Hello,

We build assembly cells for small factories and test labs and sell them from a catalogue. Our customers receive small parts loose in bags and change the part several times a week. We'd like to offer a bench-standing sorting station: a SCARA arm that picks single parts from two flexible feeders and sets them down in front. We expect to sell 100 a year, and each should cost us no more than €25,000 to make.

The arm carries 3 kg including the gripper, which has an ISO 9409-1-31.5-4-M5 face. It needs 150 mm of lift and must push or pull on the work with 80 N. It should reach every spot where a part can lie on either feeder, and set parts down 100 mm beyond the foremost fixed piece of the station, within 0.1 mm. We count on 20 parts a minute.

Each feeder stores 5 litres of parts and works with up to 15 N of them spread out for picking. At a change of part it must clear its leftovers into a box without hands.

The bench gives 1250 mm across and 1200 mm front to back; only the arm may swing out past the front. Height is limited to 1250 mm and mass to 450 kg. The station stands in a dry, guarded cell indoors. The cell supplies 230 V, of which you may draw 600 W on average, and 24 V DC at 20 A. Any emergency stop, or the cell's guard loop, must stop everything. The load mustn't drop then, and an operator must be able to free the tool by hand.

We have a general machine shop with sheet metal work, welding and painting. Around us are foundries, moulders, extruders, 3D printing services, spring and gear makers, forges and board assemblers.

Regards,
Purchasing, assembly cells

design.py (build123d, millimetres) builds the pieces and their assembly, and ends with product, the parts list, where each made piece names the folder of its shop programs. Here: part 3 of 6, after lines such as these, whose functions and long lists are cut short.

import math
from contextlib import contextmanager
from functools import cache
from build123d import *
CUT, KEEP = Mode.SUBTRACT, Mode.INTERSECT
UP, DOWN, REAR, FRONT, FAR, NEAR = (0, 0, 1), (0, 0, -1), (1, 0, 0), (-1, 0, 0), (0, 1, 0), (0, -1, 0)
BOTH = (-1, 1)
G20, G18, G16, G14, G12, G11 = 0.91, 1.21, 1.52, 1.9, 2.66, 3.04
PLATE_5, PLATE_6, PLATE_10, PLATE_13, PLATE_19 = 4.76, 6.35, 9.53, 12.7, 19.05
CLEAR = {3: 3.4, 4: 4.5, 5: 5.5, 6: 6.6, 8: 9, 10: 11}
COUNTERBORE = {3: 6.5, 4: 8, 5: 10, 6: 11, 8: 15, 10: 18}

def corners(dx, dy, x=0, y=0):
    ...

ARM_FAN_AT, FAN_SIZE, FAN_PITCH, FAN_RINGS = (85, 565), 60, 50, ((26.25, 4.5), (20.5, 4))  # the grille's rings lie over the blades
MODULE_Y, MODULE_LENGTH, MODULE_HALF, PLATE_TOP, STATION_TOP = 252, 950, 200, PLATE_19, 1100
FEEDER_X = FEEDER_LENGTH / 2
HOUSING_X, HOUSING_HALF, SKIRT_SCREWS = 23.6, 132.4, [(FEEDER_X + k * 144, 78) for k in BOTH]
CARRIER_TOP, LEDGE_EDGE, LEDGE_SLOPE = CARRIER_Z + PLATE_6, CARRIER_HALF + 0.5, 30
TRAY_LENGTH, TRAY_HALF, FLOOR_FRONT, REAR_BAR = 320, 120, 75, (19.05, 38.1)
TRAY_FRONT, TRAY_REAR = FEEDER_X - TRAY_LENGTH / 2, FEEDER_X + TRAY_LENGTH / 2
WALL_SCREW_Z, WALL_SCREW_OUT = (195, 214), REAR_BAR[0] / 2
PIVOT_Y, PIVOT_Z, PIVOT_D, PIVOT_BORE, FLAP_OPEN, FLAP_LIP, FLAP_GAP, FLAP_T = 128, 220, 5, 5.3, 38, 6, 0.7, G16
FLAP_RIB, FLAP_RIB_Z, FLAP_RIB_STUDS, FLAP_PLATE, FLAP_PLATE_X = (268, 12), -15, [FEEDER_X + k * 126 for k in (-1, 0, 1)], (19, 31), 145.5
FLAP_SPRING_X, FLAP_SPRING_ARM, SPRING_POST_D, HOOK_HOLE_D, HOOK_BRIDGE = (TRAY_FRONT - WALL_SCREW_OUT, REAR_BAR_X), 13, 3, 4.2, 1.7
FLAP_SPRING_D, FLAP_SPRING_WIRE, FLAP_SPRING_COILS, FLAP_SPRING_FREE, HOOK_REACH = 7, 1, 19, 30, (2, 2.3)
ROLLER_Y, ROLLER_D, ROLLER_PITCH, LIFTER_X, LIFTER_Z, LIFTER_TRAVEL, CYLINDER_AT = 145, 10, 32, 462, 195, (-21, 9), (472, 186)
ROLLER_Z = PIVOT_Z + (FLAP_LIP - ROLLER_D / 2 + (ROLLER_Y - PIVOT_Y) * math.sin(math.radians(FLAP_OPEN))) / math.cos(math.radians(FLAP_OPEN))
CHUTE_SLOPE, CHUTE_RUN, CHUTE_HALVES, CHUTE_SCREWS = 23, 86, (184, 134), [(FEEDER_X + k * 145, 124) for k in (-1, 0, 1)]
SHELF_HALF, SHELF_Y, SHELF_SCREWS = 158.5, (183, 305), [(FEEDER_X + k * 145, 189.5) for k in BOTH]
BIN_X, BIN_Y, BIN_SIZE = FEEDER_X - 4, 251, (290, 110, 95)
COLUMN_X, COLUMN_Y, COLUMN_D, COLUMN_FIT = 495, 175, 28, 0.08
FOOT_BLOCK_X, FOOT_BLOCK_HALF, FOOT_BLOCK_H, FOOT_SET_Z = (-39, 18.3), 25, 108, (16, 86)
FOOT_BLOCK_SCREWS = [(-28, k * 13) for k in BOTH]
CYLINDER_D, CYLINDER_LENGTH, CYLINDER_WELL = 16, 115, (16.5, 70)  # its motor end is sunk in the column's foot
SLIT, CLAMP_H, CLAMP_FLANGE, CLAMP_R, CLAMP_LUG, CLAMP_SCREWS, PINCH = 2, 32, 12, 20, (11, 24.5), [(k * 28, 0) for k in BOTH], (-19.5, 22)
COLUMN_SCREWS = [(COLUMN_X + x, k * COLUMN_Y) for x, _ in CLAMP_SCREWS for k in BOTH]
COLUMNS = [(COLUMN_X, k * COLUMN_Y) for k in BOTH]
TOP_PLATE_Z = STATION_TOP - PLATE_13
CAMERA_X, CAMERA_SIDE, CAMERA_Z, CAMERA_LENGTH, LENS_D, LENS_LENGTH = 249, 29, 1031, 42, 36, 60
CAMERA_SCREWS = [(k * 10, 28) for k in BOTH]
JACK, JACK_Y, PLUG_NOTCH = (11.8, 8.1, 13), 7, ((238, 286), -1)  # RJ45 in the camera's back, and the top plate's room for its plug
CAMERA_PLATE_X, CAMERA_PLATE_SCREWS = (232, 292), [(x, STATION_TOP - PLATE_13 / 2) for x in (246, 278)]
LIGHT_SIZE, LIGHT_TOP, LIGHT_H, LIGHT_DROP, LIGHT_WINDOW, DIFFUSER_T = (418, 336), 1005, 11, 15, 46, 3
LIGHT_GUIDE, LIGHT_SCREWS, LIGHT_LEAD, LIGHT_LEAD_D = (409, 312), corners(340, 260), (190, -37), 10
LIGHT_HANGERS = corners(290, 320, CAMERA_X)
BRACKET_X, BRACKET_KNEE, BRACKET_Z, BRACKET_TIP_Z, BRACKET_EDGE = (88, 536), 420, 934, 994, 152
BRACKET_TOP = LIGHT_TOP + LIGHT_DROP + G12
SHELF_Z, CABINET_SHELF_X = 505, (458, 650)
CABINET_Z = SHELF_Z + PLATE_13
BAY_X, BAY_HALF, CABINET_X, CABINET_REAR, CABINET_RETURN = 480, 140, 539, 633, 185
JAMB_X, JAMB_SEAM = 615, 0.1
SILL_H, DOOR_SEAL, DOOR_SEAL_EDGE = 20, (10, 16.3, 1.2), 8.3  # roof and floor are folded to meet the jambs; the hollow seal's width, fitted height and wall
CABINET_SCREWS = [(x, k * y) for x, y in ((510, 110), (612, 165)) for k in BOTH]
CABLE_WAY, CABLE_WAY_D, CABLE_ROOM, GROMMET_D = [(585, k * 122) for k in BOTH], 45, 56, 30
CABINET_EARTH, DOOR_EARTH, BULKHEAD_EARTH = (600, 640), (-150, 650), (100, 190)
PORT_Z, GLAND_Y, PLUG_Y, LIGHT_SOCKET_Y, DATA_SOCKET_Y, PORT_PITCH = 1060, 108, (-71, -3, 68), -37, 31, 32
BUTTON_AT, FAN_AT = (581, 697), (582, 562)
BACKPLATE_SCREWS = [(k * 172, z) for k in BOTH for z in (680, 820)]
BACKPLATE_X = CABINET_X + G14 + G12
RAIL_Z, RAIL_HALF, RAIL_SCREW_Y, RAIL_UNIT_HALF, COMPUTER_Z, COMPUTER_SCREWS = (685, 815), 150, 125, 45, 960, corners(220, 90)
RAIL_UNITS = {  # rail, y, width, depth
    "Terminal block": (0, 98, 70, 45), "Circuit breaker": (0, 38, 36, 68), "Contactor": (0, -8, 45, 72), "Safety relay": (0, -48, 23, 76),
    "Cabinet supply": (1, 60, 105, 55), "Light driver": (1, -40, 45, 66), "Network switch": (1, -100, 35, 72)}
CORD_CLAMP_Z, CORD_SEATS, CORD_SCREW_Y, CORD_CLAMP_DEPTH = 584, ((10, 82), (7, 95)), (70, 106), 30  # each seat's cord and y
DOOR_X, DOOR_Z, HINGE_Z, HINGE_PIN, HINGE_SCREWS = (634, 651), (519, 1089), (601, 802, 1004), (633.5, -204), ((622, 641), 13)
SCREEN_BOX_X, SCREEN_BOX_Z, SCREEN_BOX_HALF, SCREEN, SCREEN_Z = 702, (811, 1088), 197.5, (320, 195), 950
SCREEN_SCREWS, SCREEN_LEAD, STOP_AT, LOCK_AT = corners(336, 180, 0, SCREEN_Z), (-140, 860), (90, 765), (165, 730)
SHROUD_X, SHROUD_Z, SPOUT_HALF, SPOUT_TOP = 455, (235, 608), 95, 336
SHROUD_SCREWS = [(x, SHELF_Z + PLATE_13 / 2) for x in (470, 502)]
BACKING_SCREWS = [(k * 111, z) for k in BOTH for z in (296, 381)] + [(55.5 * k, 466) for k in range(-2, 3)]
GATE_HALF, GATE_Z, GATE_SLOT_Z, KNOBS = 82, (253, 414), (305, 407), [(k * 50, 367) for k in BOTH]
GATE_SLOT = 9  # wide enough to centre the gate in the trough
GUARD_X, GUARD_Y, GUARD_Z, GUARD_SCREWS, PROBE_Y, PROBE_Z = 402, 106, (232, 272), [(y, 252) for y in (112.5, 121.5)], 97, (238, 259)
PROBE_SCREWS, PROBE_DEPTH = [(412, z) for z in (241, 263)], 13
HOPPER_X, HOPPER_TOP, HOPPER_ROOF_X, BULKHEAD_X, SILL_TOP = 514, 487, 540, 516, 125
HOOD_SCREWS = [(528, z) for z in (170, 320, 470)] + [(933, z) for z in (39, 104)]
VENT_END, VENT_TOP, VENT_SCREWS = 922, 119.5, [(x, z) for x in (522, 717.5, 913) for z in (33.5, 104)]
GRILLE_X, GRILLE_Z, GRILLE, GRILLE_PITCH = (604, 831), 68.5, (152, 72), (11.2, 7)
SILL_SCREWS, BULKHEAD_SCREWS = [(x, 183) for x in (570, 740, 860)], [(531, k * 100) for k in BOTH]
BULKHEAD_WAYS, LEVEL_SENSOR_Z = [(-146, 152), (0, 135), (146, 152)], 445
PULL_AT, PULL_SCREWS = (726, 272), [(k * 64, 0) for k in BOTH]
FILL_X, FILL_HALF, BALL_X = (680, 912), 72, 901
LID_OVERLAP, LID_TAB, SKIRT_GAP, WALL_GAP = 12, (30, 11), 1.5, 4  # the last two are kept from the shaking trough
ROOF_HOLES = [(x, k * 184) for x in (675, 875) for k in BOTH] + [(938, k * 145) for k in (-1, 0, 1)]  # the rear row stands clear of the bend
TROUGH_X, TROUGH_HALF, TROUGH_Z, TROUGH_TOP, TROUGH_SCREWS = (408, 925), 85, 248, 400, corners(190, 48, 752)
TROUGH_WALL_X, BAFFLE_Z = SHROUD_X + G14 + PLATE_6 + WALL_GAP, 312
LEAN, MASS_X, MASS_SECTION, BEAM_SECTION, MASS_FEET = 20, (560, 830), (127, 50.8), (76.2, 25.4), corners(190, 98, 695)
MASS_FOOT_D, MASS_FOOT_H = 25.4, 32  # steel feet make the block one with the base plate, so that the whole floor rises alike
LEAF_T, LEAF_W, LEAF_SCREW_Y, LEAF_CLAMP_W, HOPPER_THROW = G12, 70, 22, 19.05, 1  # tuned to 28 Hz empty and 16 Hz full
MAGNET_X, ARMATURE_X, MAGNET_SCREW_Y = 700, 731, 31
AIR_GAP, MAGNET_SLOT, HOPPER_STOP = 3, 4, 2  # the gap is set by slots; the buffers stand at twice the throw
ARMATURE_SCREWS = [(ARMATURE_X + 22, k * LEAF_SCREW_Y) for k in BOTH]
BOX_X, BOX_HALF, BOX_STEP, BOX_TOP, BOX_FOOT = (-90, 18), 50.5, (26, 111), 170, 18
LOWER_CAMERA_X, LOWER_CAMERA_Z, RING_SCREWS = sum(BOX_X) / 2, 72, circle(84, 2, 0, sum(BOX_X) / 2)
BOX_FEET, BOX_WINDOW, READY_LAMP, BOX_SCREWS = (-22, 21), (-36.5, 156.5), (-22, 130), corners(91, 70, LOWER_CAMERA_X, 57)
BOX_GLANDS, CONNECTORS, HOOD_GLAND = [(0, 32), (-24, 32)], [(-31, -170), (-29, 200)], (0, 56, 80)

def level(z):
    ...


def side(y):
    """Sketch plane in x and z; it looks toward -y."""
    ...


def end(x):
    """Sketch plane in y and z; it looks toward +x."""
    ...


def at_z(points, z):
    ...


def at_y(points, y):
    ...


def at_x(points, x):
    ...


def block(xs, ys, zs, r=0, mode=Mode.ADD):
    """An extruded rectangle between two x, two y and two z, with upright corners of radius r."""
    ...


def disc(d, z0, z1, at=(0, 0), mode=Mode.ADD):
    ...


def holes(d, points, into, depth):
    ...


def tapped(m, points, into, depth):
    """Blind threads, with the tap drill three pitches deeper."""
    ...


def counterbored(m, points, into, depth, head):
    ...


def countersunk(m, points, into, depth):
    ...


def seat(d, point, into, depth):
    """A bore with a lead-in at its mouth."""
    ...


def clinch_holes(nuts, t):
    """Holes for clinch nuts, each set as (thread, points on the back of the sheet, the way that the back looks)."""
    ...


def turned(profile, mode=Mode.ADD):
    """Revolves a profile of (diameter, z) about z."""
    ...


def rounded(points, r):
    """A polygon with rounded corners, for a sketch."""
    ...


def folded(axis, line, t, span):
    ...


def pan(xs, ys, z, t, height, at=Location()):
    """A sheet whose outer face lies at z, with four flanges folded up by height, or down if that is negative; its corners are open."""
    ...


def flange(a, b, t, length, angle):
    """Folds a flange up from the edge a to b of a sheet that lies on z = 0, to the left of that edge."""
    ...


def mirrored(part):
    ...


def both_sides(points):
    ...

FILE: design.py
@cache
def make_flap_near():
    """Drawn shut, about its pivot; a spring pulls on each finger of its lip, and the roller lifts the rear one."""
    y, x0, x1, t, reach, tip = PIVOT_Y - TRAY_HALF, TRAY_FRONT + FLAP_GAP, TRAY_REAR - FLAP_GAP, FLAP_T, -34, SHROUD_X - 2
    low, top = CARRIER_TOP + 1.2 - PIVOT_Z, FLAP_LIP + t
    with BuildPart() as flap:
        folded("z", [(x1, -7), (x1, y), (x0, y), (x0, -7)], t, (-26, FLAP_LIP - t - 0.2))
        folded("x", [(y, low), (y, top), (-3, top)], t, (x0 + 2 * t + 0.2, x1 - 2 * t - 0.2))
        with BuildSketch(level(FLAP_LIP)):
            Polygon((x0 + 4, -2), (x0 + 4, -8), (x0 - 20, -8), (x0 - 20, reach), (x0 - 4, reach), (x0 + 32, -2), align=None)
            Polygon((x1 - 4, -2), (x1 - 44, -2), (x1 - 16, -24), (tip - 16, reach), (tip, reach), (tip, -8), (x1 - 4, -8), align=None)
        extrude(amount=t, dir=UP)
        holes(PIVOT_BORE, [(x0, 0, 0)], REAR, x1 - x0)
        holes(HOOK_HOLE_D, [(x + k * (HOOK_HOLE_D + HOOK_BRIDGE) / 2, -FLAP_SPRING_ARM, FLAP_LIP) for x in FLAP_SPRING_X for k in BOTH], UP, t)
        holes(3, [(x, y, FLAP_RIB_Z) for x in FLAP_RIB_STUDS], NEAR, t)  # for clinch studs
    return flap.part


@cache
def make_flap_far():
    return mirrored(make_flap_near())


@cache
def make_flap_rib():
    with BuildPart() as rib:
        with BuildSketch():
            RectangleRounded(*FLAP_RIB, 1)
            with Locations([(x - FEEDER_X, 0) for x in FLAP_RIB_STUDS]):
                Circle(CLEAR[3] / 2, mode=CUT)
        extrude(amount=G14)
    return rib.part


@cache
def make_flap_plate():
    """Doubles the flap beside each ear, and is plug-welded through its three holes."""
    with BuildPart() as plate:
        with BuildSketch():
            RectangleRounded(*FLAP_PLATE, 1)
            with Locations((-3.5, -11), (3.5, 0), (-3.5, 11)):
                Circle(1.6, mode=CUT)
        extrude(amount=FLAP_T)
    return plate.part


@cache
def make_flap_pivot():
    with BuildPart() as screw:
        turned([(0, -5), (4, -5), (4, 0), (PIVOT_D, 0), (PIVOT_D, 3), (8, 3), (8, 6), (0, 6)])
    return screw.part


def flap_spring_ends(s, x):
    """The crowns of its hooks: round the post under the pivot, and round the bridge between two holes in the open flap's finger."""
    turn, lip = math.radians(FLAP_OPEN), FLAP_LIP + FLAP_T / 2
    post = Vector(x, s * PIVOT_Y, WALL_SCREW_Z[0])
    bridge = Vector(x, s * (PIVOT_Y + FLAP_SPRING_ARM * math.cos(turn) - lip * math.sin(turn)), PIVOT_Z + FLAP_SPRING_ARM * math.sin(turn) + lip * math.cos(turn))
    way = (bridge - post).normalized()
    return post - way * HOOK_REACH[0], bridge + way * HOOK_REACH[1]


FLAP_SPRING_LENGTH = round(math.dist(*flap_spring_ends(1, 0)), 1)


@cache
def make_flap_spring():
    with BuildPart() as spring:
        disc(FLAP_SPRING_D, 0, FLAP_SPRING_LENGTH)
        disc(FLAP_SPRING_D - 2 * FLAP_SPRING_WIRE, 0, FLAP_SPRING_LENGTH, mode=CUT)
        with Locations([(0, k * (FLAP_SPRING_D + FLAP_SPRING_WIRE) / 2, z) for k in BOTH for z in (0, FLAP_SPRING_LENGTH)]):  # its hooks are one wire thick
            Box(FLAP_SPRING_D, FLAP_SPRING_D, 2 * FLAP_SPRING_D - FLAP_SPRING_WIRE, mode=CUT)
    return spring.part


@cache
def make_spring_post():
    with BuildPart() as post:
        turned([(0, -8), (4, -8), (4, 0), (7, 0), (7, 2.5), (SPRING_POST_D, 2.5), (SPRING_POST_D, 9.5), (6, 9.5), (6, 10.5), (0, 10.5)])
    return post.part


@cache
def make_lifter_near():
    outer, top = 2 - MODULE_HALF, ROLLER_Z + 11
    with BuildPart() as lifter:
        folded("z", [(LIFTER_X, -135), (LIFTER_X, outer), (491, outer)], G14, (LIFTER_Z + 2 * G14 + 0.2, top))
        folded("y", [(LIFTER_X, top), (LIFTER_X, LIFTER_Z), (479, LIFTER_Z)], G14, (outer + 2 * G14 + 0.2, -178))
        block((LIFTER_X, LIFTER_X + G14), (-174, -135), (ROLLER_Z - ROLLER_PITCH - 7, top))
        holes(4, [(LIFTER_X, -ROLLER_Y, ROLLER_Z - k * ROLLER_PITCH) for k in (0, 1)], REAR, G14)
        holes(CLEAR[4], [(CYLINDER_AT[0], -CYLINDER_AT[1], LIFTER_Z)], UP, G14)
        with BuildSketch(side(outer)):
            with Locations((484, 212), (484, 230)):
                SlotOverall(14, 3.4, rotation=90)
        extrude(amount=-G14, mode=CUT)
    return lifter.part

@cache
def make_lifter_far():
    return mirrored(make_lifter_near())


@cache
def make_lifter_roller():
    with BuildPart() as roller:
        turned([(0, -5), (4, -5), (4, 0), (8, 0), (8, 2), (ROLLER_D, 2), (ROLLER_D, 14), (ROLLER_D - 2, 15), (0, 15)])
    return roller.part


CYLINDER_Z = PLATE_TOP + FOOT_BLOCK_H - CYLINDER_WELL[1]
CYLINDER_RISE, PISTON = LIFTER_Z - CYLINDER_Z, (93, 99)


@cache
def make_cylinder_body():
    """Motor, gears and the screw's bearing fill its lower 70 mm."""
    low, high = (z + travel for z, travel in zip(PISTON, LIFTER_TRAVEL))
    with BuildPart() as body:
        turned([(0, -8), (8, -8), (8, 0), (CYLINDER_D, 0), (CYLINDER_D, CYLINDER_LENGTH), (7.1, CYLINDER_LENGTH), (7.1, high), (11.1, high), (11.1, low), (0, low)])
    return body.part


@cache
def make_cylinder_rod():
    low, high = PISTON
    with BuildPart() as rod:
        turned([(0, low), (11, low), (11, high), (7, high), (7, CYLINDER_RISE), (4, CYLINDER_RISE), (4, CYLINDER_RISE - 8), (0, CYLINDER_RISE - 8)])
    return rod.part


@cache
def make_chute():
    """Drawn on its floor, which runs toward -y from the fold."""
    wide, narrow = CHUTE_HALVES
    lip = HOUSING_HALF + 3 - CHUTE_SCREWS[0][1]
    with BuildPart() as chute:
        with BuildSketch():
            Polygon((-wide, -1), (-wide, -4), (-narrow, -CHUTE_RUN), (narrow, -CHUTE_RUN), (wide, -4), (wide, -1), align=None)
        extrude(amount=G18)
        flange((-wide, -4), (-narrow, -CHUTE_RUN), G18, 22, 90)
        flange((narrow, -CHUTE_RUN), (wide, -4), G18, 22, 90)
        way = Vector(0, math.cos(math.radians(CHUTE_SLOPE)), -math.sin(math.radians(CHUTE_SLOPE)))
        folded("x", [(-6, 0), (0, 0), ((lip + 6) * way.Y, (lip + 6) * way.Z)], G18, (-TRAY_LENGTH / 2, TRAY_LENGTH / 2))
        holes(CLEAR[3], [Vector(x - FEEDER_X, 0, 0) + way * lip for x, _ in CHUTE_SCREWS], (0, -way.Z, way.Y), G18)
    return chute.part


@cache
def make_bin_shelf():
    with BuildPart() as shelf:
        block((-SHELF_HALF, SHELF_HALF), [-y for y in SHELF_Y], (0, PLATE_10), r=3)
        holes(CLEAR[4], [(x - FEEDER_X, -y, 0) for x, y in SHELF_SCREWS], UP, PLATE_10)
    return shelf.part


@cache
def make_bin_tray():
    with BuildPart() as tray:
        pan((-SHELF_HALF - 3, SHELF_HALF + 3), (-SHELF_Y[1] - 5, -SHELF_Y[0] + 2), 0, G18, 8)
        holes(CLEAR[4], [(x - FEEDER_X, -y, 0) for x, y in SHELF_SCREWS], UP, G18)
    return tray.part


@cache
def make_bin():
    length, width, height = BIN_SIZE
    x, y = length / 2, width / 2
    with BuildPart() as box:
        block((-x - 2, x + 2), (-y, y), (0, 5), r=3)
        block((-x + 2, x - 2), (-y + 3, y - 3), (0, height - 11), r=3)
        block((-x + 2, x + 2), (-y - 2, y + 2), (height - 11, height), r=3)
        with BuildSketch(side(-y - 3)):
            Polygon((-x - 3, 48), (-x + 2, 48), (-x + 9, height + 1), (-x - 3, height + 1), align=None)
        extrude(amount=-width - 6, mode=CUT)
        block((-x + 12, x - 4.5), (-y + 5.5, y - 5.5), (3, height), r=2, mode=CUT)
        block((-x + 12, x - 1), (-y + 1, y - 1), (height - 8, height), r=2, mode=CUT)
    return box.part


# ---------------------------------------------------------------- Hopper

TILT = math.radians(LEAN)
MASS_Z, BEAM_Z = PLATE_TOP + MASS_FOOT_H + MASS_SECTION[1] / 2, TROUGH_Z - BEAM_SECTION[1] / 2
MASS_TOP, BEAM_SHIFT, LEAF_SPAN = MASS_Z + MASS_SECTION[1] / 2, (BEAM_Z - MASS_Z) * math.tan(TILT), (BEAM_Z - MASS_Z) / math.cos(TILT)
THROW_WAY = Vector(-math.cos(TILT), 0, math.sin(TILT))


def leaning_bar(section, z, shift):
    """A bar with both ends sawn at the leaves' lean and tapped for their clamps."""
    width, height = section
    lean, (x0, x1) = height / 2 * math.tan(TILT), (x + shift for x in MASS_X)
    with BuildSketch(side(width / 2)) as profile:
        Polygon((x0 - lean, z - height / 2), (x1 - lean, z - height / 2), (x1 + lean, z + height / 2), (x0 + lean, z + height / 2), align=None)
    extrude(profile.sketch, amount=width, dir=NEAR)
    for x, into in ((x0, -THROW_WAY), (x1, THROW_WAY)):
        tapped(6, [(x, k * LEAF_SCREW_Y, z) for k in BOTH], into, 14)


@cache
def make_vibrator_mass():
    with BuildPart() as mass:
        leaning_bar(MASS_SECTION, MASS_Z, 0)
        counterbored(6, at_z(MASS_FEET, MASS_TOP), DOWN, MASS_SECTION[1], 20)
        tapped(6, [(MAGNET_X, k * MAGNET_SCREW_Y, MASS_TOP) for k in BOTH], DOWN, 12)
    return mass.part


@cache
def make_vibrator_foot():
    with BuildPart() as foot:
        disc(MASS_FOOT_D, 0, MASS_FOOT_H)
        holes(CLEAR[6], [(0, 0, 0)], UP, MASS_FOOT_H)
    return foot.part


@cache
def make_vibrator_beam():
    with BuildPart() as beam:
        leaning_bar(BEAM_SECTION, BEAM_Z, BEAM_SHIFT)
        tapped(5, at_z(TROUGH_SCREWS, TROUGH_Z), DOWN, 10)
        counterbored(6, at_z(ARMATURE_SCREWS, TROUGH_Z), DOWN, BEAM_SECTION[1], 7)
    return beam.part


@cache
def make_vibrator_leaf():
    with BuildPart() as leaf:
        block((-LEAF_CLAMP_W / 2, LEAF_SPAN + LEAF_CLAMP_W / 2), (-LEAF_W / 2, LEAF_W / 2), (0, LEAF_T), r=3)
        holes(CLEAR[6], at_z(corners(LEAF_SPAN, 2 * LEAF_SCREW_Y, LEAF_SPAN / 2), 0), UP, LEAF_T)
    return leaf.part


@cache
def make_leaf_clamp():
    with BuildPart() as bar:
        block((-LEAF_CLAMP_W / 2, LEAF_CLAMP_W / 2), (-LEAF_W / 2, LEAF_W / 2), (0, PLATE_6))
        holes(CLEAR[6], [(0, k * LEAF_SCREW_Y, 0) for k in BOTH], UP, PLATE_6)
    return bar.part


@cache
def make_magnet_coil():
    play = HOPPER_STOP * math.cos(TILT)
    with BuildPart() as coil:  # with a buffer on each side of the armature
        block((MAGNET_X - 30, ARMATURE_X + 24), (-40, 40), (MASS_TOP, MASS_TOP + 6), r=4)
        block((MAGNET_X - 30, ARMATURE_X - AIR_GAP), (-24, 24), (MASS_TOP + 6, MASS_TOP + 80))
        for xs in ((ARMATURE_X - AIR_GAP, ARMATURE_X - play), (ARMATURE_X + 12 + play, ARMATURE_X + 24)):
            block(xs, (-12, 12), (MASS_TOP + 6, MASS_TOP + 36))
        with BuildSketch(level(MASS_TOP)):
            with Locations([(MAGNET_X, k * MAGNET_SCREW_Y) for k in BOTH]):
                SlotCenterToCenter(MAGNET_SLOT, CLEAR[6])
        extrude(amount=6, mode=CUT)
    return coil.part


@cache
def make_magnet_armature():
    top = TROUGH_Z - BEAM_SECTION[1]
    with BuildPart() as armature:
        block((ARMATURE_X, ARMATURE_X + 12), (-14, 14), (MASS_TOP + 22, top))
        block((ARMATURE_X, ARMATURE_X + 32), (-30, 30), (top - 6, top))
        holes(6, at_z(ARMATURE_SCREWS, top), DOWN, 6)
    return armature.part


@cache
def make_trough():
    """Its walls lap the gate's edges, and follow the shroud's opening and the gate's backing up to the rim."""
    (x0, x1), y, relief = TROUGH_X, TROUGH_HALF, 2 * G16 + 0.2
    cheek, step_z, wall = SHROUD_X - 2, SPOUT_TOP - WALL_GAP, TROUGH_WALL_X
    with BuildPart() as trough:
        folded("x", [(-y, TROUGH_TOP), (-y, TROUGH_Z), (y, TROUGH_Z), (y, TROUGH_TOP)], G16, (x0, x1 - relief))
        folded("y", [(x1 - 30, TROUGH_Z), (x1, TROUGH_Z), (x1, TROUGH_TOP)], G16, (relief - y, y - relief))
        block((x1 - G16, x1), (G16 + 0.2 - y, y - G16 - 0.2), (TROUGH_Z + relief, TROUGH_TOP))  # shuts the corners
        for k in BOTH:
            block((x1 - relief, x1), (k * y, k * (y - G16)), (TROUGH_Z + relief, TROUGH_TOP))
        with BuildSketch(side(y)):
            with BuildLine():
                ThreePointArc((x0, 266), (x0 + 4, 277), (x0 + 14, 283))
                Polyline((x0 + 14, 283), (cheek, 293), (cheek, step_z), (wall, step_z), (wall, 410), (x0 - 1, 410), (x0 - 1, 266), (x0, 266))
            make_face()
        extrude(amount=2 * y, dir=NEAR, mode=CUT)
        holes(CLEAR[5], at_z(TROUGH_SCREWS, TROUGH_Z), UP, G16)
    return trough.part


@cache
def make_trough_baffle():
    """Closes the trough's front above the gate's highest opening, so that nothing reaches the gap at the gate's backing."""
    with BuildPart() as baffle:
        block((TROUGH_WALL_X + 2, TROUGH_WALL_X + 2 + G16), (G16 - TROUGH_HALF, TROUGH_HALF - G16), (BAFFLE_Z, TROUGH_TOP))
    return baffle.part


HOOD_INSIDE = MODULE_HALF - G14
BULKHEAD_NUTS = [(4, at_y(HOOD_SCREWS[:3], k * (HOOD_INSIDE - G14)), (0, -k, 0)) for k in BOTH] + [(3, [(BULKHEAD_X, k * 14, LEVEL_SENSOR_Z) for k in BOTH], FRONT)]
SILL_NUTS = [(4, at_y(VENT_SCREWS + HOOD_SCREWS[3:], G14 - HOOD_INSIDE), FAR)]


@cache
def make_hopper_bulkhead():
    x, y, low = BULKHEAD_X, HOOD_INSIDE, SILL_TOP + 3
    with BuildPart() as wall:
        folded("z", [(x + 26, y), (x, y), (x, -y), (x + 26, -y)], G14, (low, HOPPER_TOP - 4))
        folded("y", [(x, low + 10), (x, PLATE_TOP), (x + 24, PLATE_TOP)], G14, (-170, 170))
        block((x, x + G14), (-TROUGH_HALF - 7, TROUGH_HALF + 7), (TROUGH_Z - 10, TROUGH_TOP + 10), mode=CUT)
        holes(GROMMET_D, at_x(BULKHEAD_WAYS, x), REAR, G14)
        holes(4, at_x([BULKHEAD_EARTH], x), REAR, G14)
        clinch_holes(BULKHEAD_NUTS, G14)
        holes(CLEAR[5], at_z(BULKHEAD_SCREWS, PLATE_TOP), UP, G14)
    return wall.part


@cache
def make_level_sensor():
    with BuildPart() as sensor:
        block((0, 20), (-19, 19), (-10, 10))
        holes(CLEAR[3], [(0, k * 14, 0) for k in BOTH], REAR, 20)
    return sensor.part


@cache
def make_sill_near():
    y = -HOOD_INSIDE
    with BuildPart() as sill:
        folded("x", [(y, SILL_TOP), (y, PLATE_TOP), (y + 24, PLATE_TOP)], G14, (HOPPER_X, MODULE_LENGTH - 6))
        with BuildSketch(side(y)):
            with Locations([(x, GRILLE_Z) for x in GRILLE_X]):
                SlotOverall(GRILLE[0] + 2, GRILLE[1] + 2)
        extrude(amount=-G14, mode=CUT)
        clinch_holes(SILL_NUTS, G14)
        holes(CLEAR[5], [(x, -y, PLATE_TOP) for x, y in SILL_SCREWS], UP, G14)
    return sill.part


@cache
def make_sill_far():
    return mirrored(make_sill_near())


@cache
def make_hopper_side():
    low = PLATE_TOP + 0.3
    with BuildPart() as panel:
        with BuildSketch(side(G14)) as outline:
            Polygon((HOPPER_X, VENT_TOP + 0.5), (VENT_END + 0.5, VENT_TOP + 0.5), (VENT_END + 0.5, low), (MODULE_LENGTH, low), (MODULE_LENGTH, HOPPER_TOP), (HOPPER_X, HOPPER_TOP), align=None)
            fillet(outline.vertices().sort_by(Axis((0, 0, 0), (1, 1, 0)))[-1], 2 * G14)
            with Locations(PULL_AT):
                RectangleRounded(108, 72, 4, mode=CUT)
                with Locations(PULL_SCREWS):
                    Circle(CLEAR[3] / 2, mode=CUT)
            with Locations(HOOD_SCREWS):
                Circle(CLEAR[4] / 2, mode=CUT)
        extrude(amount=G14, dir=NEAR)
    return panel.part


@cache
def make_hopper_back():
    with BuildPart() as back:
        folded("y", [(MODULE_LENGTH, PLATE_TOP + 0.3), (MODULE_LENGTH, HOPPER_TOP), (HOPPER_ROOF_X, HOPPER_TOP)], G14, (-HOOD_INSIDE, HOOD_INSIDE))
        block(FILL_X, (-FILL_HALF, FILL_HALF), (HOPPER_TOP - G14, HOPPER_TOP), r=2, mode=CUT)
        holes(CLEAR[4], at_z(ROOF_HOLES, HOPPER_TOP), DOWN, G14)
        with BuildSketch(level(HOPPER_TOP)):  # open to the front, so that the hood slides off past the cables
            with Locations([(x - CABLE_ROOM / 2, y) for x, y in CABLE_WAY]):
                SlotCenterToCenter(CABLE_ROOM, CABLE_ROOM)
        extrude(amount=-G14, mode=CUT)
    return back.part


@cache
def make_fill_skirt():
    """Two of these ring the fill opening, and lead what is poured in down to the trough."""
    x, y = (FILL_X[1] - FILL_X[0]) / 2, FILL_HALF
    with BuildPart() as skirt:
        folded("z", [(x + G14, y + G14), (x + G14, -y - G14), (-x, -y - G14)][::-1], G14, (TROUGH_TOP + SKIRT_GAP, HOPPER_TOP - G14))
    return skirt.part


@cache
def make_vent_strip():
    (length, height), (dx, dz) = GRILLE, GRILLE_PITCH
    grid = [((i + 0.5 * (k % 2 == 0)) * dx, k * dz) for k in range(-5, 6) for i in range(-7, 8)]
    grille = [(x, z) for x, z in grid if math.hypot(max(abs(x) - (length - height) / 2, 0), z) <= height / 2]
    with BuildPart() as strip_:
        with BuildSketch(side(G14)):
            with Locations((HOPPER_X, PLATE_TOP + 0.5)):
                Rectangle(VENT_END - 0.5 - HOPPER_X, VENT_TOP - PLATE_TOP - 1, align=Align.MIN)
            with Locations([(middle + x, GRILLE_Z + z) for middle in GRILLE_X for x, z in grille]):
                Circle(1.6, mode=CUT)
            with Locations(VENT_SCREWS):
                Circle(CLEAR[4] / 2, mode=CUT)
        extrude(amount=G14, dir=NEAR)
    return strip_.part


@cache
def make_flush_pull():
    """Its flange lies on y = 0 and looks toward -y."""
    with BuildPart() as pull:
        with BuildSketch(side(0)):
            RectangleRounded(146, 86, 7)
        extrude(amount=5)
        chamfer(pull.faces().sort_by(Axis.Y)[0].edges(), 2)
        block((-52, 52), (0, 24), (-34, 34))
        block((-48, 48), (-5, 21), (-31, 3), mode=CUT)
        block((-48, 48), (1, 21), (-31, 31), mode=CUT)
        holes(3, at_y(PULL_SCREWS, 0), NEAR, 4.3)
    return pull.part


@cache
def make_hopper_lid():
    """It lies on the roof all round; four tabs keep it over the opening."""
    (x0, x1), y, top, (width, drop) = FILL_X, FILL_HALF - 0.5, HOPPER_TOP + G18, LID_TAB
    with BuildPart() as lid:
        block((x0 - LID_OVERLAP, x1 + LID_OVERLAP), (-y - LID_OVERLAP, y + LID_OVERLAP), (HOPPER_TOP, top), r=4)
        for x in (x0 + 3, x1 - 3 - width):
            for k in BOTH:
                block((x - 1.5, x + width + 1.5), (k * (y - 2 * G18 - 0.2), k * (y + LID_OVERLAP)), (HOPPER_TOP, top), mode=CUT)
            folded("x", [(y, top - drop), (y, top), (-y, top), (-y, top - drop)], G18, (x, x + width))
        holes(CLEAR[6], [(BALL_X, 0, HOPPER_TOP)], UP, G18)
    return lid.part


@cache
def make_ball_knob():
    with BuildPart() as knob:
        with Locations((0, 0, 10)):
            Sphere(12.5)
        block((-20, 20), (-20, 20), (-5, 0), mode=CUT)
        holes(6, [(0, 0, 0)], UP, 10)
    return knob.part


# ---------------------------------------------------------------- Columns, top plate, camera and light


@cache
def make_column():
    length = TOP_PLATE_Z - PLATE_TOP
    with BuildPart() as column:
        disc(COLUMN_D, 0, length)
        tapped(10, [(0, 0, 0)], UP, 20)
        tapped(10, [(0, 0, length)], DOWN, 20)
    return column.part


@cache
def make_column_foot():
    with BuildPart() as foot:
        block(FOOT_BLOCK_X, (-FOOT_BLOCK_HALF, FOOT_BLOCK_HALF), (0, FOOT_BLOCK_H), r=4)
        seat(COLUMN_D + COLUMN_FIT, (0, 0, FOOT_BLOCK_H), DOWN, FOOT_BLOCK_H)
        holes(10, [(0, -FOOT_BLOCK_HALF, z) for z in FOOT_SET_Z], FAR, 2 * FOOT_BLOCK_HALF)
        tapped(6, at_z(FOOT_BLOCK_SCREWS, 0), UP, 14)
        (d, depth), wells = CYLINDER_WELL, both_sides([(CYLINDER_AT[0] - COLUMN_X, CYLINDER_AT[1] - COLUMN_Y)])
        holes(d, at_z(wells, FOOT_BLOCK_H), DOWN, depth)
        tapped(8, at_z(wells, FOOT_BLOCK_H - depth), DOWN, 10)
    return foot.part


@cache
def clamp_blank():
    """Its flange lies on z = 0, its lug toward -y."""
    (half, reach), (y, z), wing = CLAMP_LUG, PINCH, CLAMP_SCREWS[1][0] + 8
    with BuildPart() as clamp:
        with BuildSketch():
            Polygon((-wing, -8), (-half, -reach), (half, -reach), (wing, -8), (wing, 8), (half, CLAMP_R), (-half, CLAMP_R), (-wing, 8), align=None)
        extrude(amount=CLAMP_FLANGE)
        with BuildSketch(level(CLAMP_FLANGE)) as boss:
            Circle(CLAMP_R - 0.5)
            Rectangle(2 * half, reach, align=(Align.CENTER, Align.MAX))
            fillet([v for v in boss.vertices() if -reach + 1 < v.Y < 0], 7)
        extrude(amount=CLAMP_H - CLAMP_FLANGE)
        seat(COLUMN_D + COLUMN_FIT, (0, 0, CLAMP_H), DOWN, CLAMP_H)
        holes(CLEAR[5], at_z(CLAMP_SCREWS, 0), UP, CLAMP_FLANGE)
    return clamp.part


@cache
def make_column_clamp():
    half, reach = CLAMP_LUG
    with BuildPart() as clamp:
        add(clamp_blank())
        block((-SLIT / 2, SLIT / 2), (-reach, 0), (0, CLAMP_H), mode=CUT)
        holes(4, [(-half - 5, *PINCH)], REAR, half + 5)
        holes(CLEAR[4], [(half, *PINCH)], FRONT, half)
        holes(COUNTERBORE[4], [(half, *PINCH)], REAR, 8)
    return clamp.part


@cache
def make_top_plate():
    (tip, heel), neck, y = CAMERA_PLATE_X, CAMERA_SIDE / 2, MODULE_HALF - 2
    with BuildPart() as plate:
        with BuildSketch(level(TOP_PLATE_Z)):
            with BuildLine():
                Polyline((tip, 0), (tip, neck), (heel, neck))
                RadiusArc((heel, neck), (heel + 7, neck + 7), -7)
                Line((heel + 7, neck + 7), (heel + 7, 42))
                ThreePointArc((heel + 7, 42), (396, 108), (464, y))
                Polyline((464, y), (BRACKET_X[1], y), (BRACKET_X[1], 0))
                mirror(about=Plane.XZ)
            make_face()
            add(rounded([(325, 0), (456, -125), (456, 125)], 12), mode=CUT)
        extrude(amount=PLATE_13, dir=UP)
        block(PLUG_NOTCH[0], (PLUG_NOTCH[1], 30), (TOP_PLATE_Z, STATION_TOP), r=4, mode=CUT)
        countersunk(10, at_z(COLUMNS, STATION_TOP), DOWN, PLATE_13)
        holes(5, at_z(COLUMN_SCREWS + CABINET_SCREWS[:2], TOP_PLATE_Z), UP, PLATE_13)
        tapped(4, at_y(CAMERA_PLATE_SCREWS, -neck), FAR, 10)
    return plate.part


@cache
def make_camera_plate():
    y = -CAMERA_SIDE / 2 - PLATE_10
    with BuildPart() as plate:
        block(CAMERA_PLATE_X, (y, y + PLATE_10), (CAMERA_Z + 0.5, STATION_TOP))
        counterbored(4, at_y(CAMERA_PLATE_SCREWS, y), FAR, PLATE_10, 4)
        with BuildSketch(side(y)):  # the slots set the camera's height
            with Locations([(CAMERA_X + x, CAMERA_Z + z) for x, z in CAMERA_SCREWS]):
                SlotCenterToCenter(10, CLEAR[3] + 0.2, rotation=90)
        extrude(amount=-PLATE_10, mode=CUT)
    return plate.part


@cache
def make_camera():
    """It looks along -z from z = 0."""
    half = CAMERA_SIDE / 2
    with BuildPart() as camera:
        block((-half, half), (-half, half), (0, CAMERA_LENGTH), r=1)
        holes(25.4, [(0, 0, 0)], UP, 6)  # C-mount
        holes(3, at_y(CAMERA_SCREWS, -half), FAR, 5.5)
        w, h, depth = JACK
        block((-w / 2, w / 2), (JACK_Y - h / 2, JACK_Y + h / 2), (CAMERA_LENGTH - depth, CAMERA_LENGTH), mode=CUT)
        block((-3, 3), (JACK_Y, JACK_Y + h / 2 + 1), (CAMERA_LENGTH - 6, CAMERA_LENGTH - 1.5), mode=CUT)  # for the plug's latch
    return camera.part


PLUG_OUTLET = (16, JACK_Y, CAMERA_LENGTH + 10)


@cache
def make_camera_plug():
    """Angled RJ45 plug, drawn on the camera; its lead leaves along +x."""
    (w, h, depth), back = JACK, CAMERA_LENGTH
    with BuildPart() as plug:
        block((0.05 - w / 2, w / 2 - 0.05), (JACK_Y - h / 2 + 0.05, JACK_Y + h / 2 - 0.05), (back - depth, back + 2))
        block((-7.5, PLUG_OUTLET[0]), (JACK_Y - 6.5, JACK_Y + 6.5), (back + 2, back + 18), r=2)
        with BuildSketch(end(-2.5)):
            Polygon((JACK_Y, back - 5), (JACK_Y + h / 2 - 0.05, back - 5), (JACK_Y + h / 2 + 0.5, back - 1.6), (JACK_Y, back - 1.6), align=None)
        extrude(amount=5, dir=REAR)
    return plug.part


@cache
def make_lens():
    d, length = LENS_D, LENS_LENGTH
    with BuildPart() as lens:
        turned([(0, 4), (25.4, 4), (25.4, 0), (d - 4, 0), (d - 4, -22), (d, -24), (d, -44), (d - 2, -44), (d - 2, -47), (d, -47), (d, -52), (d - 2, -52), (d - 2, -54), (d, -54), (d, -length), (d - 6, -length), (d - 6, 3 - length), (0, 3 - length)])
    return lens.part


BRACKET_NUTS = [(5, [(x, y, z) for x, y in COLUMN_SCREWS if y < 0], way) for z, way in ((BRACKET_TOP - G12, DOWN), (BRACKET_Z + G12, UP))]
PAN_NUTS = [(3, at_z(LIGHT_SCREWS, 0), UP), (3, [(x - CAMERA_X, y, -G16) for x, y in LIGHT_HANGERS], DOWN)]


@cache
def make_light_bracket_near():
    (x0, x1), y = BRACKET_X, -MODULE_HALF
    with BuildPart() as bracket:
        folded("x", [(-BRACKET_EDGE, BRACKET_TOP), (y, BRACKET_TOP), (y, BRACKET_Z), (-BRACKET_EDGE, BRACKET_Z)], G12, (x0, x1))
        with BuildSketch(side(y)):
            Polygon((x0, BRACKET_TIP_Z), (x0, BRACKET_Z), (BRACKET_KNEE, BRACKET_Z), (BRACKET_KNEE, BRACKET_Z + 2 * G12 + 0.2), align=None)
        extrude(amount=60, dir=FAR, mode=CUT)
        with BuildSketch(side(y)):
            add(rounded([(219, 1003), (219, 992.5), (412, 956), (412, 1003)], 4.5))
            with Locations((483.5, 978.5)):
                RectangleRounded(45, 49, 7)
            with Locations((168, 1004), (438, 999), (438, 969)):
                Circle(2.1)
        extrude(amount=-G12, mode=CUT)
        holes(COLUMN_D + 1.4, [(COLUMN_X, -COLUMN_Y, BRACKET_Z)], UP, 100)
        clinch_holes(BRACKET_NUTS, G12)
        holes(CLEAR[3], [(x, y, BRACKET_TOP) for x, y in LIGHT_HANGERS if y < 0], DOWN, G12)
    return bracket.part


@cache
def make_light_bracket_far():
    return mirrored(make_light_bracket_near())


@cache
def make_light_pan():
    x, y = (v / 2 for v in LIGHT_SIZE)
    with BuildPart() as light:
        pan((-x, x), (-y, y), 0, G16, -LIGHT_H)
        holes(LIGHT_WINDOW, [(0, 0, 0)], DOWN, G16)
        clinch_holes(PAN_NUTS, G16)
        holes(LIGHT_LEAD_D, [(*LIGHT_LEAD, 0)], DOWN, G16)  # for the lead
    return light.part


@cache
def make_diffuser():
    with BuildPart() as sheet:
        with BuildSketch():
            RectangleRounded(*(v - 2 * G16 - 1 for v in LIGHT_SIZE), 2)
            Circle(LIGHT_WINDOW / 2, mode=CUT)
            with Locations(LIGHT_SCREWS):
                Circle(CLEAR[3] / 2 + 0.1, mode=CUT)
        extrude(amount=DIFFUSER_T)
    return sheet.part


@cache
def make_light_guide():
    """Spreads the light of the strips at its two ends over the whole panel."""
    with BuildPart() as sheet:
        with BuildSketch():
            RectangleRounded(*LIGHT_GUIDE, 2)
            Circle(LIGHT_WINDOW / 2, mode=CUT)
            with Locations(LIGHT_SCREWS):
                Circle(CLEAR[4] / 2, mode=CUT)
            with Locations((LIGHT_GUIDE[0] / 2, LIGHT_LEAD[1])):
                SlotCenterToCenter(LIGHT_GUIDE[0] - 2 * LIGHT_LEAD[0], LIGHT_LEAD_D + 6, mode=CUT)
        extrude(amount=PLATE_6)
    return sheet.part


@cache
def make_light_strip():
    x = LIGHT_SIZE[0] / 2 - G16
    with BuildPart() as strip_:
        block((x - 2.5, x), (-150, 150), (-G16 - PLATE_6 + 0.2, -2 * G16 - 0.1))
    return strip_.part


# ---------------------------------------------------------------- Control cabinet


@cache
def make_cabinet_shelf():
    with BuildPart() as shelf:
        block(CABINET_SHELF_X, (-MODULE_HALF, MODULE_HALF), (SHELF_Z, CABINET_Z), r=3)
        for d, spots in ((COLUMN_D + 0.9, COLUMNS), (CABLE_ROOM, CABLE_WAY), (5, COLUMN_SCREWS + CABINET_SCREWS)):
            holes(d, at_z(spots, SHELF_Z), UP, PLATE_13)
        for k in BOTH:
            tapped(4, at_y(SHROUD_SCREWS, k * MODULE_HALF), (0, -k, 0), 8)
    return shelf.part


def cabinet_plan(inset, rear):
    half = [(rear, MODULE_HALF - inset), (CABINET_X + inset, MODULE_HALF - inset), (CABINET_X + inset, BAY_HALF - inset), (BAY_X + inset, BAY_HALF - inset)]
    return half + [(x, -y) for x, y in half[::-1]]


def hinge_screws(leaf, y):
    return [(HINGE_SCREWS[0][leaf], y, z + k * HINGE_SCREWS[1]) for z in HINGE_Z for k in BOTH]


PORT_SCREWS = [(y, PORT_Z + k * PORT_PITCH / 2) for y in (LIGHT_SOCKET_Y, DATA_SOCKET_Y) for k in BOTH]
SHELL_NUTS, JAMB_NUTS = [(3, at_x(PORT_SCREWS, BAY_X + G14), REAR)], [(3, hinge_screws(0, G14 - MODULE_HALF), FAR)]
DOOR_NUTS, SCREEN_NUTS = [(3, hinge_screws(1, G14 - MODULE_HALF), FAR)], [(4, at_x(SCREEN_SCREWS, SCREEN_BOX_X - G14), FRONT)]


@cache
def make_cabinet_shell():
    y = -MODULE_HALF
    with BuildPart() as shell:
        folded("z", cabinet_plan(0, JAMB_X - JAMB_SEAM), G14, (CABINET_Z, TOP_PLATE_Z))
        holes(20.4, [(BAY_X, y, PORT_Z) for y in (-GLAND_Y, GLAND_Y, *PLUG_Y)], REAR, G14)
        for middle in (LIGHT_SOCKET_Y, DATA_SOCKET_Y):
            block((BAY_X, BAY_X + G14), (middle - 6, middle + 6), (PORT_Z - 11, PORT_Z + 11), mode=CUT)
        holes(CLEAR[4], at_x(BACKPLATE_SCREWS, CABINET_X), REAR, G14)
        for d, spots in ((19.3, [BUTTON_AT]), (55, [FAN_AT]), (CLEAR[3], corners(FAN_PITCH, FAN_PITCH, *FAN_AT))):
            holes(d, at_y(spots, y), FAR, G14)
        clinch_holes(SHELL_NUTS, G14)
        holes(4, at_y([CABINET_EARTH], -y), NEAR, G14)
        with BuildSketch(side(-y)):  # air outlet
            with Locations((FAN_AT[0], 1000)):
                with GridLocations(1, 10, 1, 8):
                    SlotOverall(50, 4)
        extrude(amount=G14, mode=CUT)
    return shell.part


@cache
def make_lock_jamb():
    """Its return lies flush with the flanges of roof and floor, and with them makes the seat of the door's seal."""
    y = MODULE_HALF
    with BuildPart() as jamb:
        folded("z", [(CABINET_REAR, CABINET_RETURN), (CABINET_REAR, y), (JAMB_X, y)], G14, (CABINET_Z + SILL_H + 0.2, TOP_PLATE_Z - SILL_H - 0.2))
        block((JAMB_X, CABINET_REAR - 2 * G14), (y - G14, y), (CABINET_Z, TOP_PLATE_Z))
    return jamb.part


@cache
def make_hinge_jamb():
    with BuildPart() as jamb:
        add(make_lock_jamb().mirror(Plane.XZ))
        clinch_holes(JAMB_NUTS, G14)
    return jamb.part


@cache
def make_cabinet_roof():
    """Drawn with its flange up; its corners follow the shell's bends."""
    inset, fold = G14 + 0.05, CABINET_REAR - 3 * G11
    with BuildPart() as roof:
        with BuildSketch() as plan:
            Polygon(*cabinet_plan(inset, fold), align=None)
            shoulders = plan.vertices().group_by(Axis.X)[1]
            fillet([v for v in shoulders if abs(v.Y) < BAY_HALF], G14 + inset)
            fillet([v for v in plan.vertices() if v.X < BAY_X + 2 * inset or v.X < fold - 1 and abs(v.Y) > CABINET_RETURN], inset)
            with Locations(CABINET_SCREWS[:2]):
                Circle(CLEAR[5] / 2, mode=CUT)
        extrude(amount=G11)
        folded("y", [(fold, 0), (CABINET_REAR, 0), (CABINET_REAR, SILL_H)], G11, (inset - MODULE_HALF, MODULE_HALF - inset))
    return roof.part


@cache
def make_cabinet_floor():
    with BuildPart() as floor:
        add(make_cabinet_roof())
        holes(CLEAR[5], at_z(CABINET_SCREWS[2:], 0), UP, G11)
        holes(CABLE_WAY_D, at_z(CABLE_WAY, 0), UP, G11)
    return floor.part


RAIL_SCREWS = [(k * RAIL_SCREW_Y, z) for z in RAIL_Z for k in BOTH]
CORD_SCREWS = [(y, CORD_CLAMP_Z) for y in CORD_SCREW_Y]
BACKPLATE_NUTS = [(4, at_x(BACKPLATE_SCREWS, BACKPLATE_X), REAR), (4, at_x(RAIL_SCREWS + CORD_SCREWS + [(y, COMPUTER_Z + z) for y, z in COMPUTER_SCREWS], BACKPLATE_X - G12), FRONT)]


@cache
def make_backplate():
    x = BACKPLATE_X - G12
    with BuildPart() as plate:
        block((x, BACKPLATE_X), (3 - CABINET_RETURN, CABINET_RETURN - 3), (605, 1025))
        block((x, BACKPLATE_X), (CORD_SCREW_Y[0] - 12, CORD_SCREW_Y[1] + 12), (CORD_CLAMP_Z - 12, 605))
        clinch_holes(BACKPLATE_NUTS, G12)
    return plate.part


@cache
def make_cord_clamp():
    """Takes the pull of the mains cords off their terminals; its base and cap are drawn as one."""
    with BuildPart() as clamp:
        block((0, CORD_CLAMP_DEPTH), (CORD_SCREW_Y[0] - 6, CORD_SCREW_Y[1] + 6), (CORD_CLAMP_Z - 8, CORD_CLAMP_Z + 8), r=2)
        for d, y in CORD_SEATS:
            holes(d, [(20, y, CORD_CLAMP_Z - 8)], UP, 16)
        counterbored(4, at_x(CORD_SCREWS, CORD_CLAMP_DEPTH), FRONT, CORD_CLAMP_DEPTH, 5.5)
    return clamp.part


@cache
def make_rail():
    with BuildPart() as rail:  # TS35
        block((0, 7.5), (-RAIL_HALF, RAIL_HALF), (-13.5, 13.5))
        block((6.5, 7.5), (-RAIL_HALF, RAIL_HALF), (-17.5, 17.5))
        block((1, 7.5), (-RAIL_HALF, RAIL_HALF), (-12.5, 12.5), mode=CUT)
        holes(CLEAR[4], [(0, k * RAIL_SCREW_Y, 0) for k in BOTH], REAR, 1)
    return rail.part


@cache
def make_rail_unit(piece):
    _, _, width, depth = RAIL_UNITS[piece]
    span = (-width / 2, width / 2)
    with BuildPart() as case:  # clipped on the TS35 rail
        block((3, depth - 15), span, (-RAIL_UNIT_HALF, RAIL_UNIT_HALF))
        block((3, depth), span, (-24, 24))
        block((6.5, 7.5), span, (-17.5, 17.5), mode=CUT)
        block((3, 6.5), span, (-16.9, 16.9), mode=CUT)
    return case.part


@cache
def make_computer():
    with BuildPart() as computer:
        block((0, 2), (-118, 118), (-55, 55))
        block((0, 62), (-100, 100), (-65, 65))
        with BuildSketch(end(52)):
            with GridLocations(12, 1, 15, 1):
                Rectangle(7, 130)
        extrude(amount=10, mode=CUT)
        holes(CLEAR[4], at_x(COMPUTER_SCREWS, 0), REAR, 2)
    return computer.part


UPRIGHT = Location(Plane((0, 0, 0), x_dir=FAR, z_dir=REAR))

@cache
def make_door():
    x0, x1 = DOOR_X
    with BuildPart() as door:
        pan((-MODULE_HALF, MODULE_HALF), DOOR_Z, x1, G14, x0 - x1, UPRIGHT)
        for d, spot_ in ((22.4, STOP_AT), (19.3, LOCK_AT), (GROMMET_D, SCREEN_LEAD), (4, DOOR_EARTH)):
            holes(d, at_x([spot_], x1), FRONT, G14)
        clinch_holes(DOOR_NUTS, G14)
    return door.part


@cache
def make_door_seal():
    """One length, butted at the bottom. It is 19 high when free, and is drawn as the shut door squeezes it."""
    (width, height, wall), foot = DOOR_SEAL, DOOR_X[1] - G14
    size, middle = (2 * (CABINET_RETURN + width), TOP_PLATE_Z - CABINET_Z - 2 * DOOR_SEAL_EDGE), (CABINET_Z + TOP_PLATE_Z) / 2
    with BuildPart() as seal:
        for inset, mode in ((0, Mode.ADD), (wall, CUT)):
            with BuildSketch(end(foot - inset)):
                with Locations((0, middle)):
                    RectangleRounded(*(v - 2 * inset for v in size), width + 2 - inset)
                    RectangleRounded(*(v - 2 * (width - inset) for v in size), 2 + inset, mode=CUT)
            extrude(amount=2 * inset - height, mode=mode)
        block((foot - height, foot), (-0.1, 0.1), (CABINET_Z, middle), mode=CUT)
    return seal.part


@cache
def make_screen_box():
    with BuildPart() as box:
        pan((-SCREEN_BOX_HALF, SCREEN_BOX_HALF), SCREEN_BOX_Z, SCREEN_BOX_X, G14, DOOR_X[1] - SCREEN_BOX_X, UPRIGHT)
        w, h = (v / 2 + 1 for v in SCREEN)
        block((SCREEN_BOX_X - G14, SCREEN_BOX_X), (-w, w), (SCREEN_Z - h, SCREEN_Z + h), mode=CUT)
        clinch_holes(SCREEN_NUTS, G14)
    return box.part


@cache
def make_touch_screen():
    w, h = (v / 2 for v in SCREEN)
    with BuildPart() as screen:
        block((-32, 0), (-w, w), (-h, h))
        block((0, 5), (-w - 15, w + 15), (-h - 10, h + 10))
        block((4.5, 5), (-147, 147), (-83, 83), mode=CUT)
        holes(CLEAR[4], [(0, y, z - SCREEN_Z) for y, z in SCREEN_SCREWS], REAR, 5)
    return screen.part


def hinge_leaf(leaf, knuckles):
    """A leaf about its pin, lying on the cabinet's side."""
    way, face = (-1, 1)[leaf], -MODULE_HALF - HINGE_PIN[1]
    block((way * 3.7, way * 16), (face - 1.5, face), (-21, 21))
    for z0, z1 in knuckles:
        disc(7, z0, z1)
        block((0, way * 4), (face - 1.5, face), (z0, z1))
    holes(CLEAR[3], [(HINGE_SCREWS[0][leaf] - HINGE_PIN[0], face, k * HINGE_SCREWS[1]) for k in BOTH], NEAR, 1.5)


@cache
def make_hinge_fixed():
    with BuildPart() as leaf:
        hinge_leaf(0, ((-21, -9.2), (9.2, 21)))
        disc(3.5, -21, 21)
    return leaf.part


@cache
def make_hinge_moving():
    with BuildPart() as leaf:
        hinge_leaf(1, ((-9, 9),))
        disc(3.6, -9, 9, mode=CUT)
    return leaf.part


LOCK_DEPTH, LOCK_SQUARE, TONGUE_T = CABINET_REAR - G14 - DOOR_X[1] - 0.1, 8, 2.5


@cache
def make_lock_body():
    with BuildPart() as body:
        turned([(12.1, -18), (19, -18), (19, 0), (26, 0), (24, 4), (16.1, 4), (16.1, 0), (12.1, 0)])
    return body.part


@cache
def make_lock_spindle():
    tip, half = LOCK_DEPTH - TONGUE_T + 0.2, LOCK_SQUARE / 2
    with BuildPart() as spindle:
        turned([(0, LOCK_DEPTH), (12, LOCK_DEPTH), (12, 0.05), (16, 0.05), (16, 4), (0, 4)])
        block((-half, half), (-half, half), (tip, LOCK_DEPTH))
        holes(5, [(0, 0, tip)], UP, 11)
        block((-1, 1), (-6, 6), (1.5, 4), mode=CUT)
    return spindle.part


@cache
def make_lock_tongue():
    zs, half = (LOCK_DEPTH - TONGUE_T, LOCK_DEPTH), LOCK_SQUARE / 2 + 0.05
    with BuildPart() as tongue:  # it lies behind the cabinet's return
        block((-7, 29), (-7, 7), zs, r=3)
        block((-half, half), (-half, half), zs, mode=CUT)
    return tongue.part


@cache
def make_stop_button():
    with BuildPart() as button:
        turned([(0, -36), (22, -36), (22, 0), (29, 0), (29, 8), (18, 8), (18, 16), (40, 18), (40, 24), (26, 30), (0, 31)])
    return button.part


@cache
def make_lit_ring():
    with BuildPart() as ring:
        turned([(14, 2.5), (18, 2.5), (18, 3), (14, 3)])
    return ring.part


@cache
def make_gland(d, bore):
    with BuildPart() as gland:
        turned([(bore, -9), (d, -9), (d, 0), (d + 2, 0), (d + 2, 17), (d - 2, 21), (bore, 21)])
        with BuildSketch():
            RegularPolygon(d / 2 + 2.5, 6, major_radius=False)
            Circle(d / 2, mode=CUT)
        extrude(amount=5)
    return gland.part


@cache
def make_blanking_plug():
    with BuildPart() as plug:
        turned([(0, -0.4), (18, -0.4), (18, -6), (19.6, -6), (21.2, -G14 - 0.1), (20.2, -G14 - 0.1), (20.2, 0), (22.5, 0), (21.5, 0.8), (0, 0.8)])
    return plug.part


@cache
def make_panel_port(width, proud):
    """Flanged socket that looks toward -x."""
    with BuildPart() as port:
        block((-3, 0), (-width / 2, width / 2), (-19, 19))
        block((-proud, 14), (-5.5, 5.5), (-10.5, 10.5))
        block((-proud, 3 - proud), (-3.5, 3.5), (-8.5, 8.5), mode=CUT)
        holes(CLEAR[3], [(0, 0, k * PORT_PITCH / 2) for k in BOTH], FRONT, 3)
    return port.part


# ---------------------------------------------------------------- Shroud, gate and spout guards


SHROUD_NUTS = [(3, [(SHROUD_X + G14, k * y, z) for y, z in GUARD_SCREWS for k in BOTH], REAR)]


@cache
def make_shroud_near():
    x, y, (z0, z1) = SHROUD_X, MODULE_HALF + G14, SHROUD_Z
    with BuildPart() as shroud:
        folded("z", [(CABINET_X, y), (x, y), (x, -y), (CABINET_X, -y)], G14, (z0, z1 - 2 * G14 - 0.2))
        folded("y", [(BAY_X - 1, z1), (x, z1), (x, z1 - 20)], G14, (-BAY_HALF - 8, BAY_HALF + 8))
        block((HOPPER_X - 3, CABINET_X), (-y, y), (z0, SHELF_Z - 1), mode=CUT)
        block((x, x + G14), (-SPOUT_HALF, SPOUT_HALF), (z0, SPOUT_TOP), mode=CUT)
        block((x, x + G14), (-180, -128), (z0, 260), mode=CUT)  # for the flap's lever
        holes(CLEAR[4], at_y(SHROUD_SCREWS, -y), FAR, 2 * y)
        for d, spots in ((CLEAR[3], BACKING_SCREWS), (CLEAR[6], KNOBS)):
            holes(d, at_x(spots, x), REAR, G14)
        clinch_holes(SHROUD_NUTS, G14)
    return shroud.part


@cache
def make_shroud_far():
    return mirrored(make_shroud_near())


@cache
def make_gate_backing():
    x = SHROUD_X + G14
    with BuildPart() as plate:
        block((x, x + PLATE_6), (-121, 121), (286, 476))
        block((x, x + PLATE_6), (-SPOUT_HALF, SPOUT_HALF), (286, SPOUT_TOP), mode=CUT)
        holes(3, at_x(BACKING_SCREWS, x), REAR, PLATE_6)
        holes(6, at_x(KNOBS, x), REAR, PLATE_6)
    return plate.part


@cache
def make_gate():
    with BuildPart() as gate:
        folded("y", [(SHROUD_X, GATE_Z[0]), (SHROUD_X, GATE_Z[1]), (SHROUD_X - 11, GATE_Z[1])], G16, (-GATE_HALF, GATE_HALF))
        with BuildSketch(end(SHROUD_X)):
            with Locations([(y, sum(GATE_SLOT_Z) / 2 - 2) for y, _ in KNOBS]):
                SlotOverall(GATE_SLOT_Z[1] - GATE_SLOT_Z[0] + 2.6, GATE_SLOT, rotation=90)
        extrude(amount=-G16, mode=CUT)
    return gate.part


@cache
def make_star_knob():
    with BuildPart() as knob:
        with BuildSketch(level(14)) as star:
            Circle(24.5)
            with PolarLocations(30, 7, 15):
                Circle(8.5, mode=CUT)
            fillet(star.vertices(), 4)
        extrude(amount=13)
        turned([(0, -10), (6, -10), (6, 0), (18, 0), (20, 14), (0, 14)])
    return knob.part


GUARD_MID = sum(GUARD_Z) / 2
PROBE_HOLES = [(x - GUARD_X - G16, PROBE_Y + G16 - GUARD_Y, z) for x, z in PROBE_SCREWS]


@cache
def make_guard_near():
    """Keeps parts on the tray beside the spout, and carries a probe in its corner."""
    y, z1 = -GUARD_Y, GUARD_Z[1]
    with BuildPart() as guard:
        folded("z", [(GUARD_X, -52), (GUARD_X, y), (SHROUD_X - G16, y), (SHROUD_X - G16, y - 20)], G16, GUARD_Z)
        block((GUARD_X, GUARD_X + G16), (y + 2 * G16 + 0.2, -52), (z1 - 7, z1), mode=CUT)
        with BuildSketch(end(SHROUD_X)):  # the slots set its height
            with Locations([(-y, z) for y, z in GUARD_SCREWS]):
                SlotOverall(20, 3.5, rotation=90)
        extrude(amount=-2 * G16, mode=CUT)
        holes(2.5, [(GUARD_X, -PROBE_Y, z) for z in PROBE_Z], REAR, G16)
        with BuildSketch(side(y)):
            with Locations([(x + 7, z) for x, z in PROBE_SCREWS]):
                SlotOverall(18, 3.5)
        extrude(amount=-G16, mode=CUT)
    return guard.part


@cache
def make_guard_far():
    return mirrored(make_guard_near())


@cache
def make_spout_probe():
    """Fibre probe in a holder that fills the guard's corner, on either side."""
    (z0, z1), half = GUARD_Z, GUARD_Y - G16 - PROBE_Y
    with BuildPart() as probe:
        block((0, PROBE_DEPTH), (-half, half), (z0 + 1, z1 - 4), r=2)
        disc(3.6, z1 - 4, 301, (3, 0))
        holes(3, PROBE_HOLES, FAR, 2 * half)
    return probe.part


# ---------------------------------------------------------------- Lower camera and supply connectors


def box_nuts(inward):
    return [(3, at_y([(x, z) for x, z in BOX_SCREWS if (x - LOWER_CAMERA_X) * inward < 0], BOX_STEP[0] - 2 * G16), NEAR)]


def camera_box_wall(x, inward):
    """The stepped half of a side wall, with its foot and its flange for the back."""
    (step_y, step_z), low, wall = BOX_STEP, 2 * G16 + 0.2, (x, x + inward * G16)
    block(wall, (0, step_y - 3 * G16), (low, step_z))
    block(wall, (0, BOX_HALF), (step_z, BOX_TOP - G11))
    folded("z", [(x + inward * 14, step_y - G16), (x, step_y - G16), (x, 0)][::inward], G16, (low + 3, step_z - 3))
    folded("y", [(x - inward * BOX_FOOT, 0), (wall[1], 0), (wall[1], 20)][::inward], G16, BOX_FEET)
    holes(CLEAR[5], [(x - inward * 10.5, 0, 0)], UP, G16)
    clinch_holes(box_nuts(inward), G16)


@cache
def make_camera_box():
    (x0, x1), y = BOX_X, BOX_HALF
    with BuildPart() as box:
        camera_box_wall(x0, 1)
        folded("z", [(x0, 0), (x0, -y), (x1, -y)], G16, (2 * G16 + 0.2, BOX_TOP - G11))
        block((BOX_WINDOW[0] - 9.5, BOX_WINDOW[0] + 9.5), (-y, G16 - y), (BOX_WINDOW[1] - 6.5, BOX_WINDOW[1] + 6.5), mode=CUT)
        holes(CLEAR[4], at_y([READY_LAMP], -y), FAR, G16)
    return box.part


@cache
def make_camera_box_side():
    with BuildPart() as wall:
        camera_box_wall(BOX_X[1], -1)
        block((BOX_X[1] - G16, BOX_X[1]), (G16 - BOX_HALF, 0), (2 * G16 + 0.2, BOX_TOP - G11))
        holes(12.4, at_x(BOX_GLANDS, BOX_X[1]), FRONT, G16)
    return wall.part
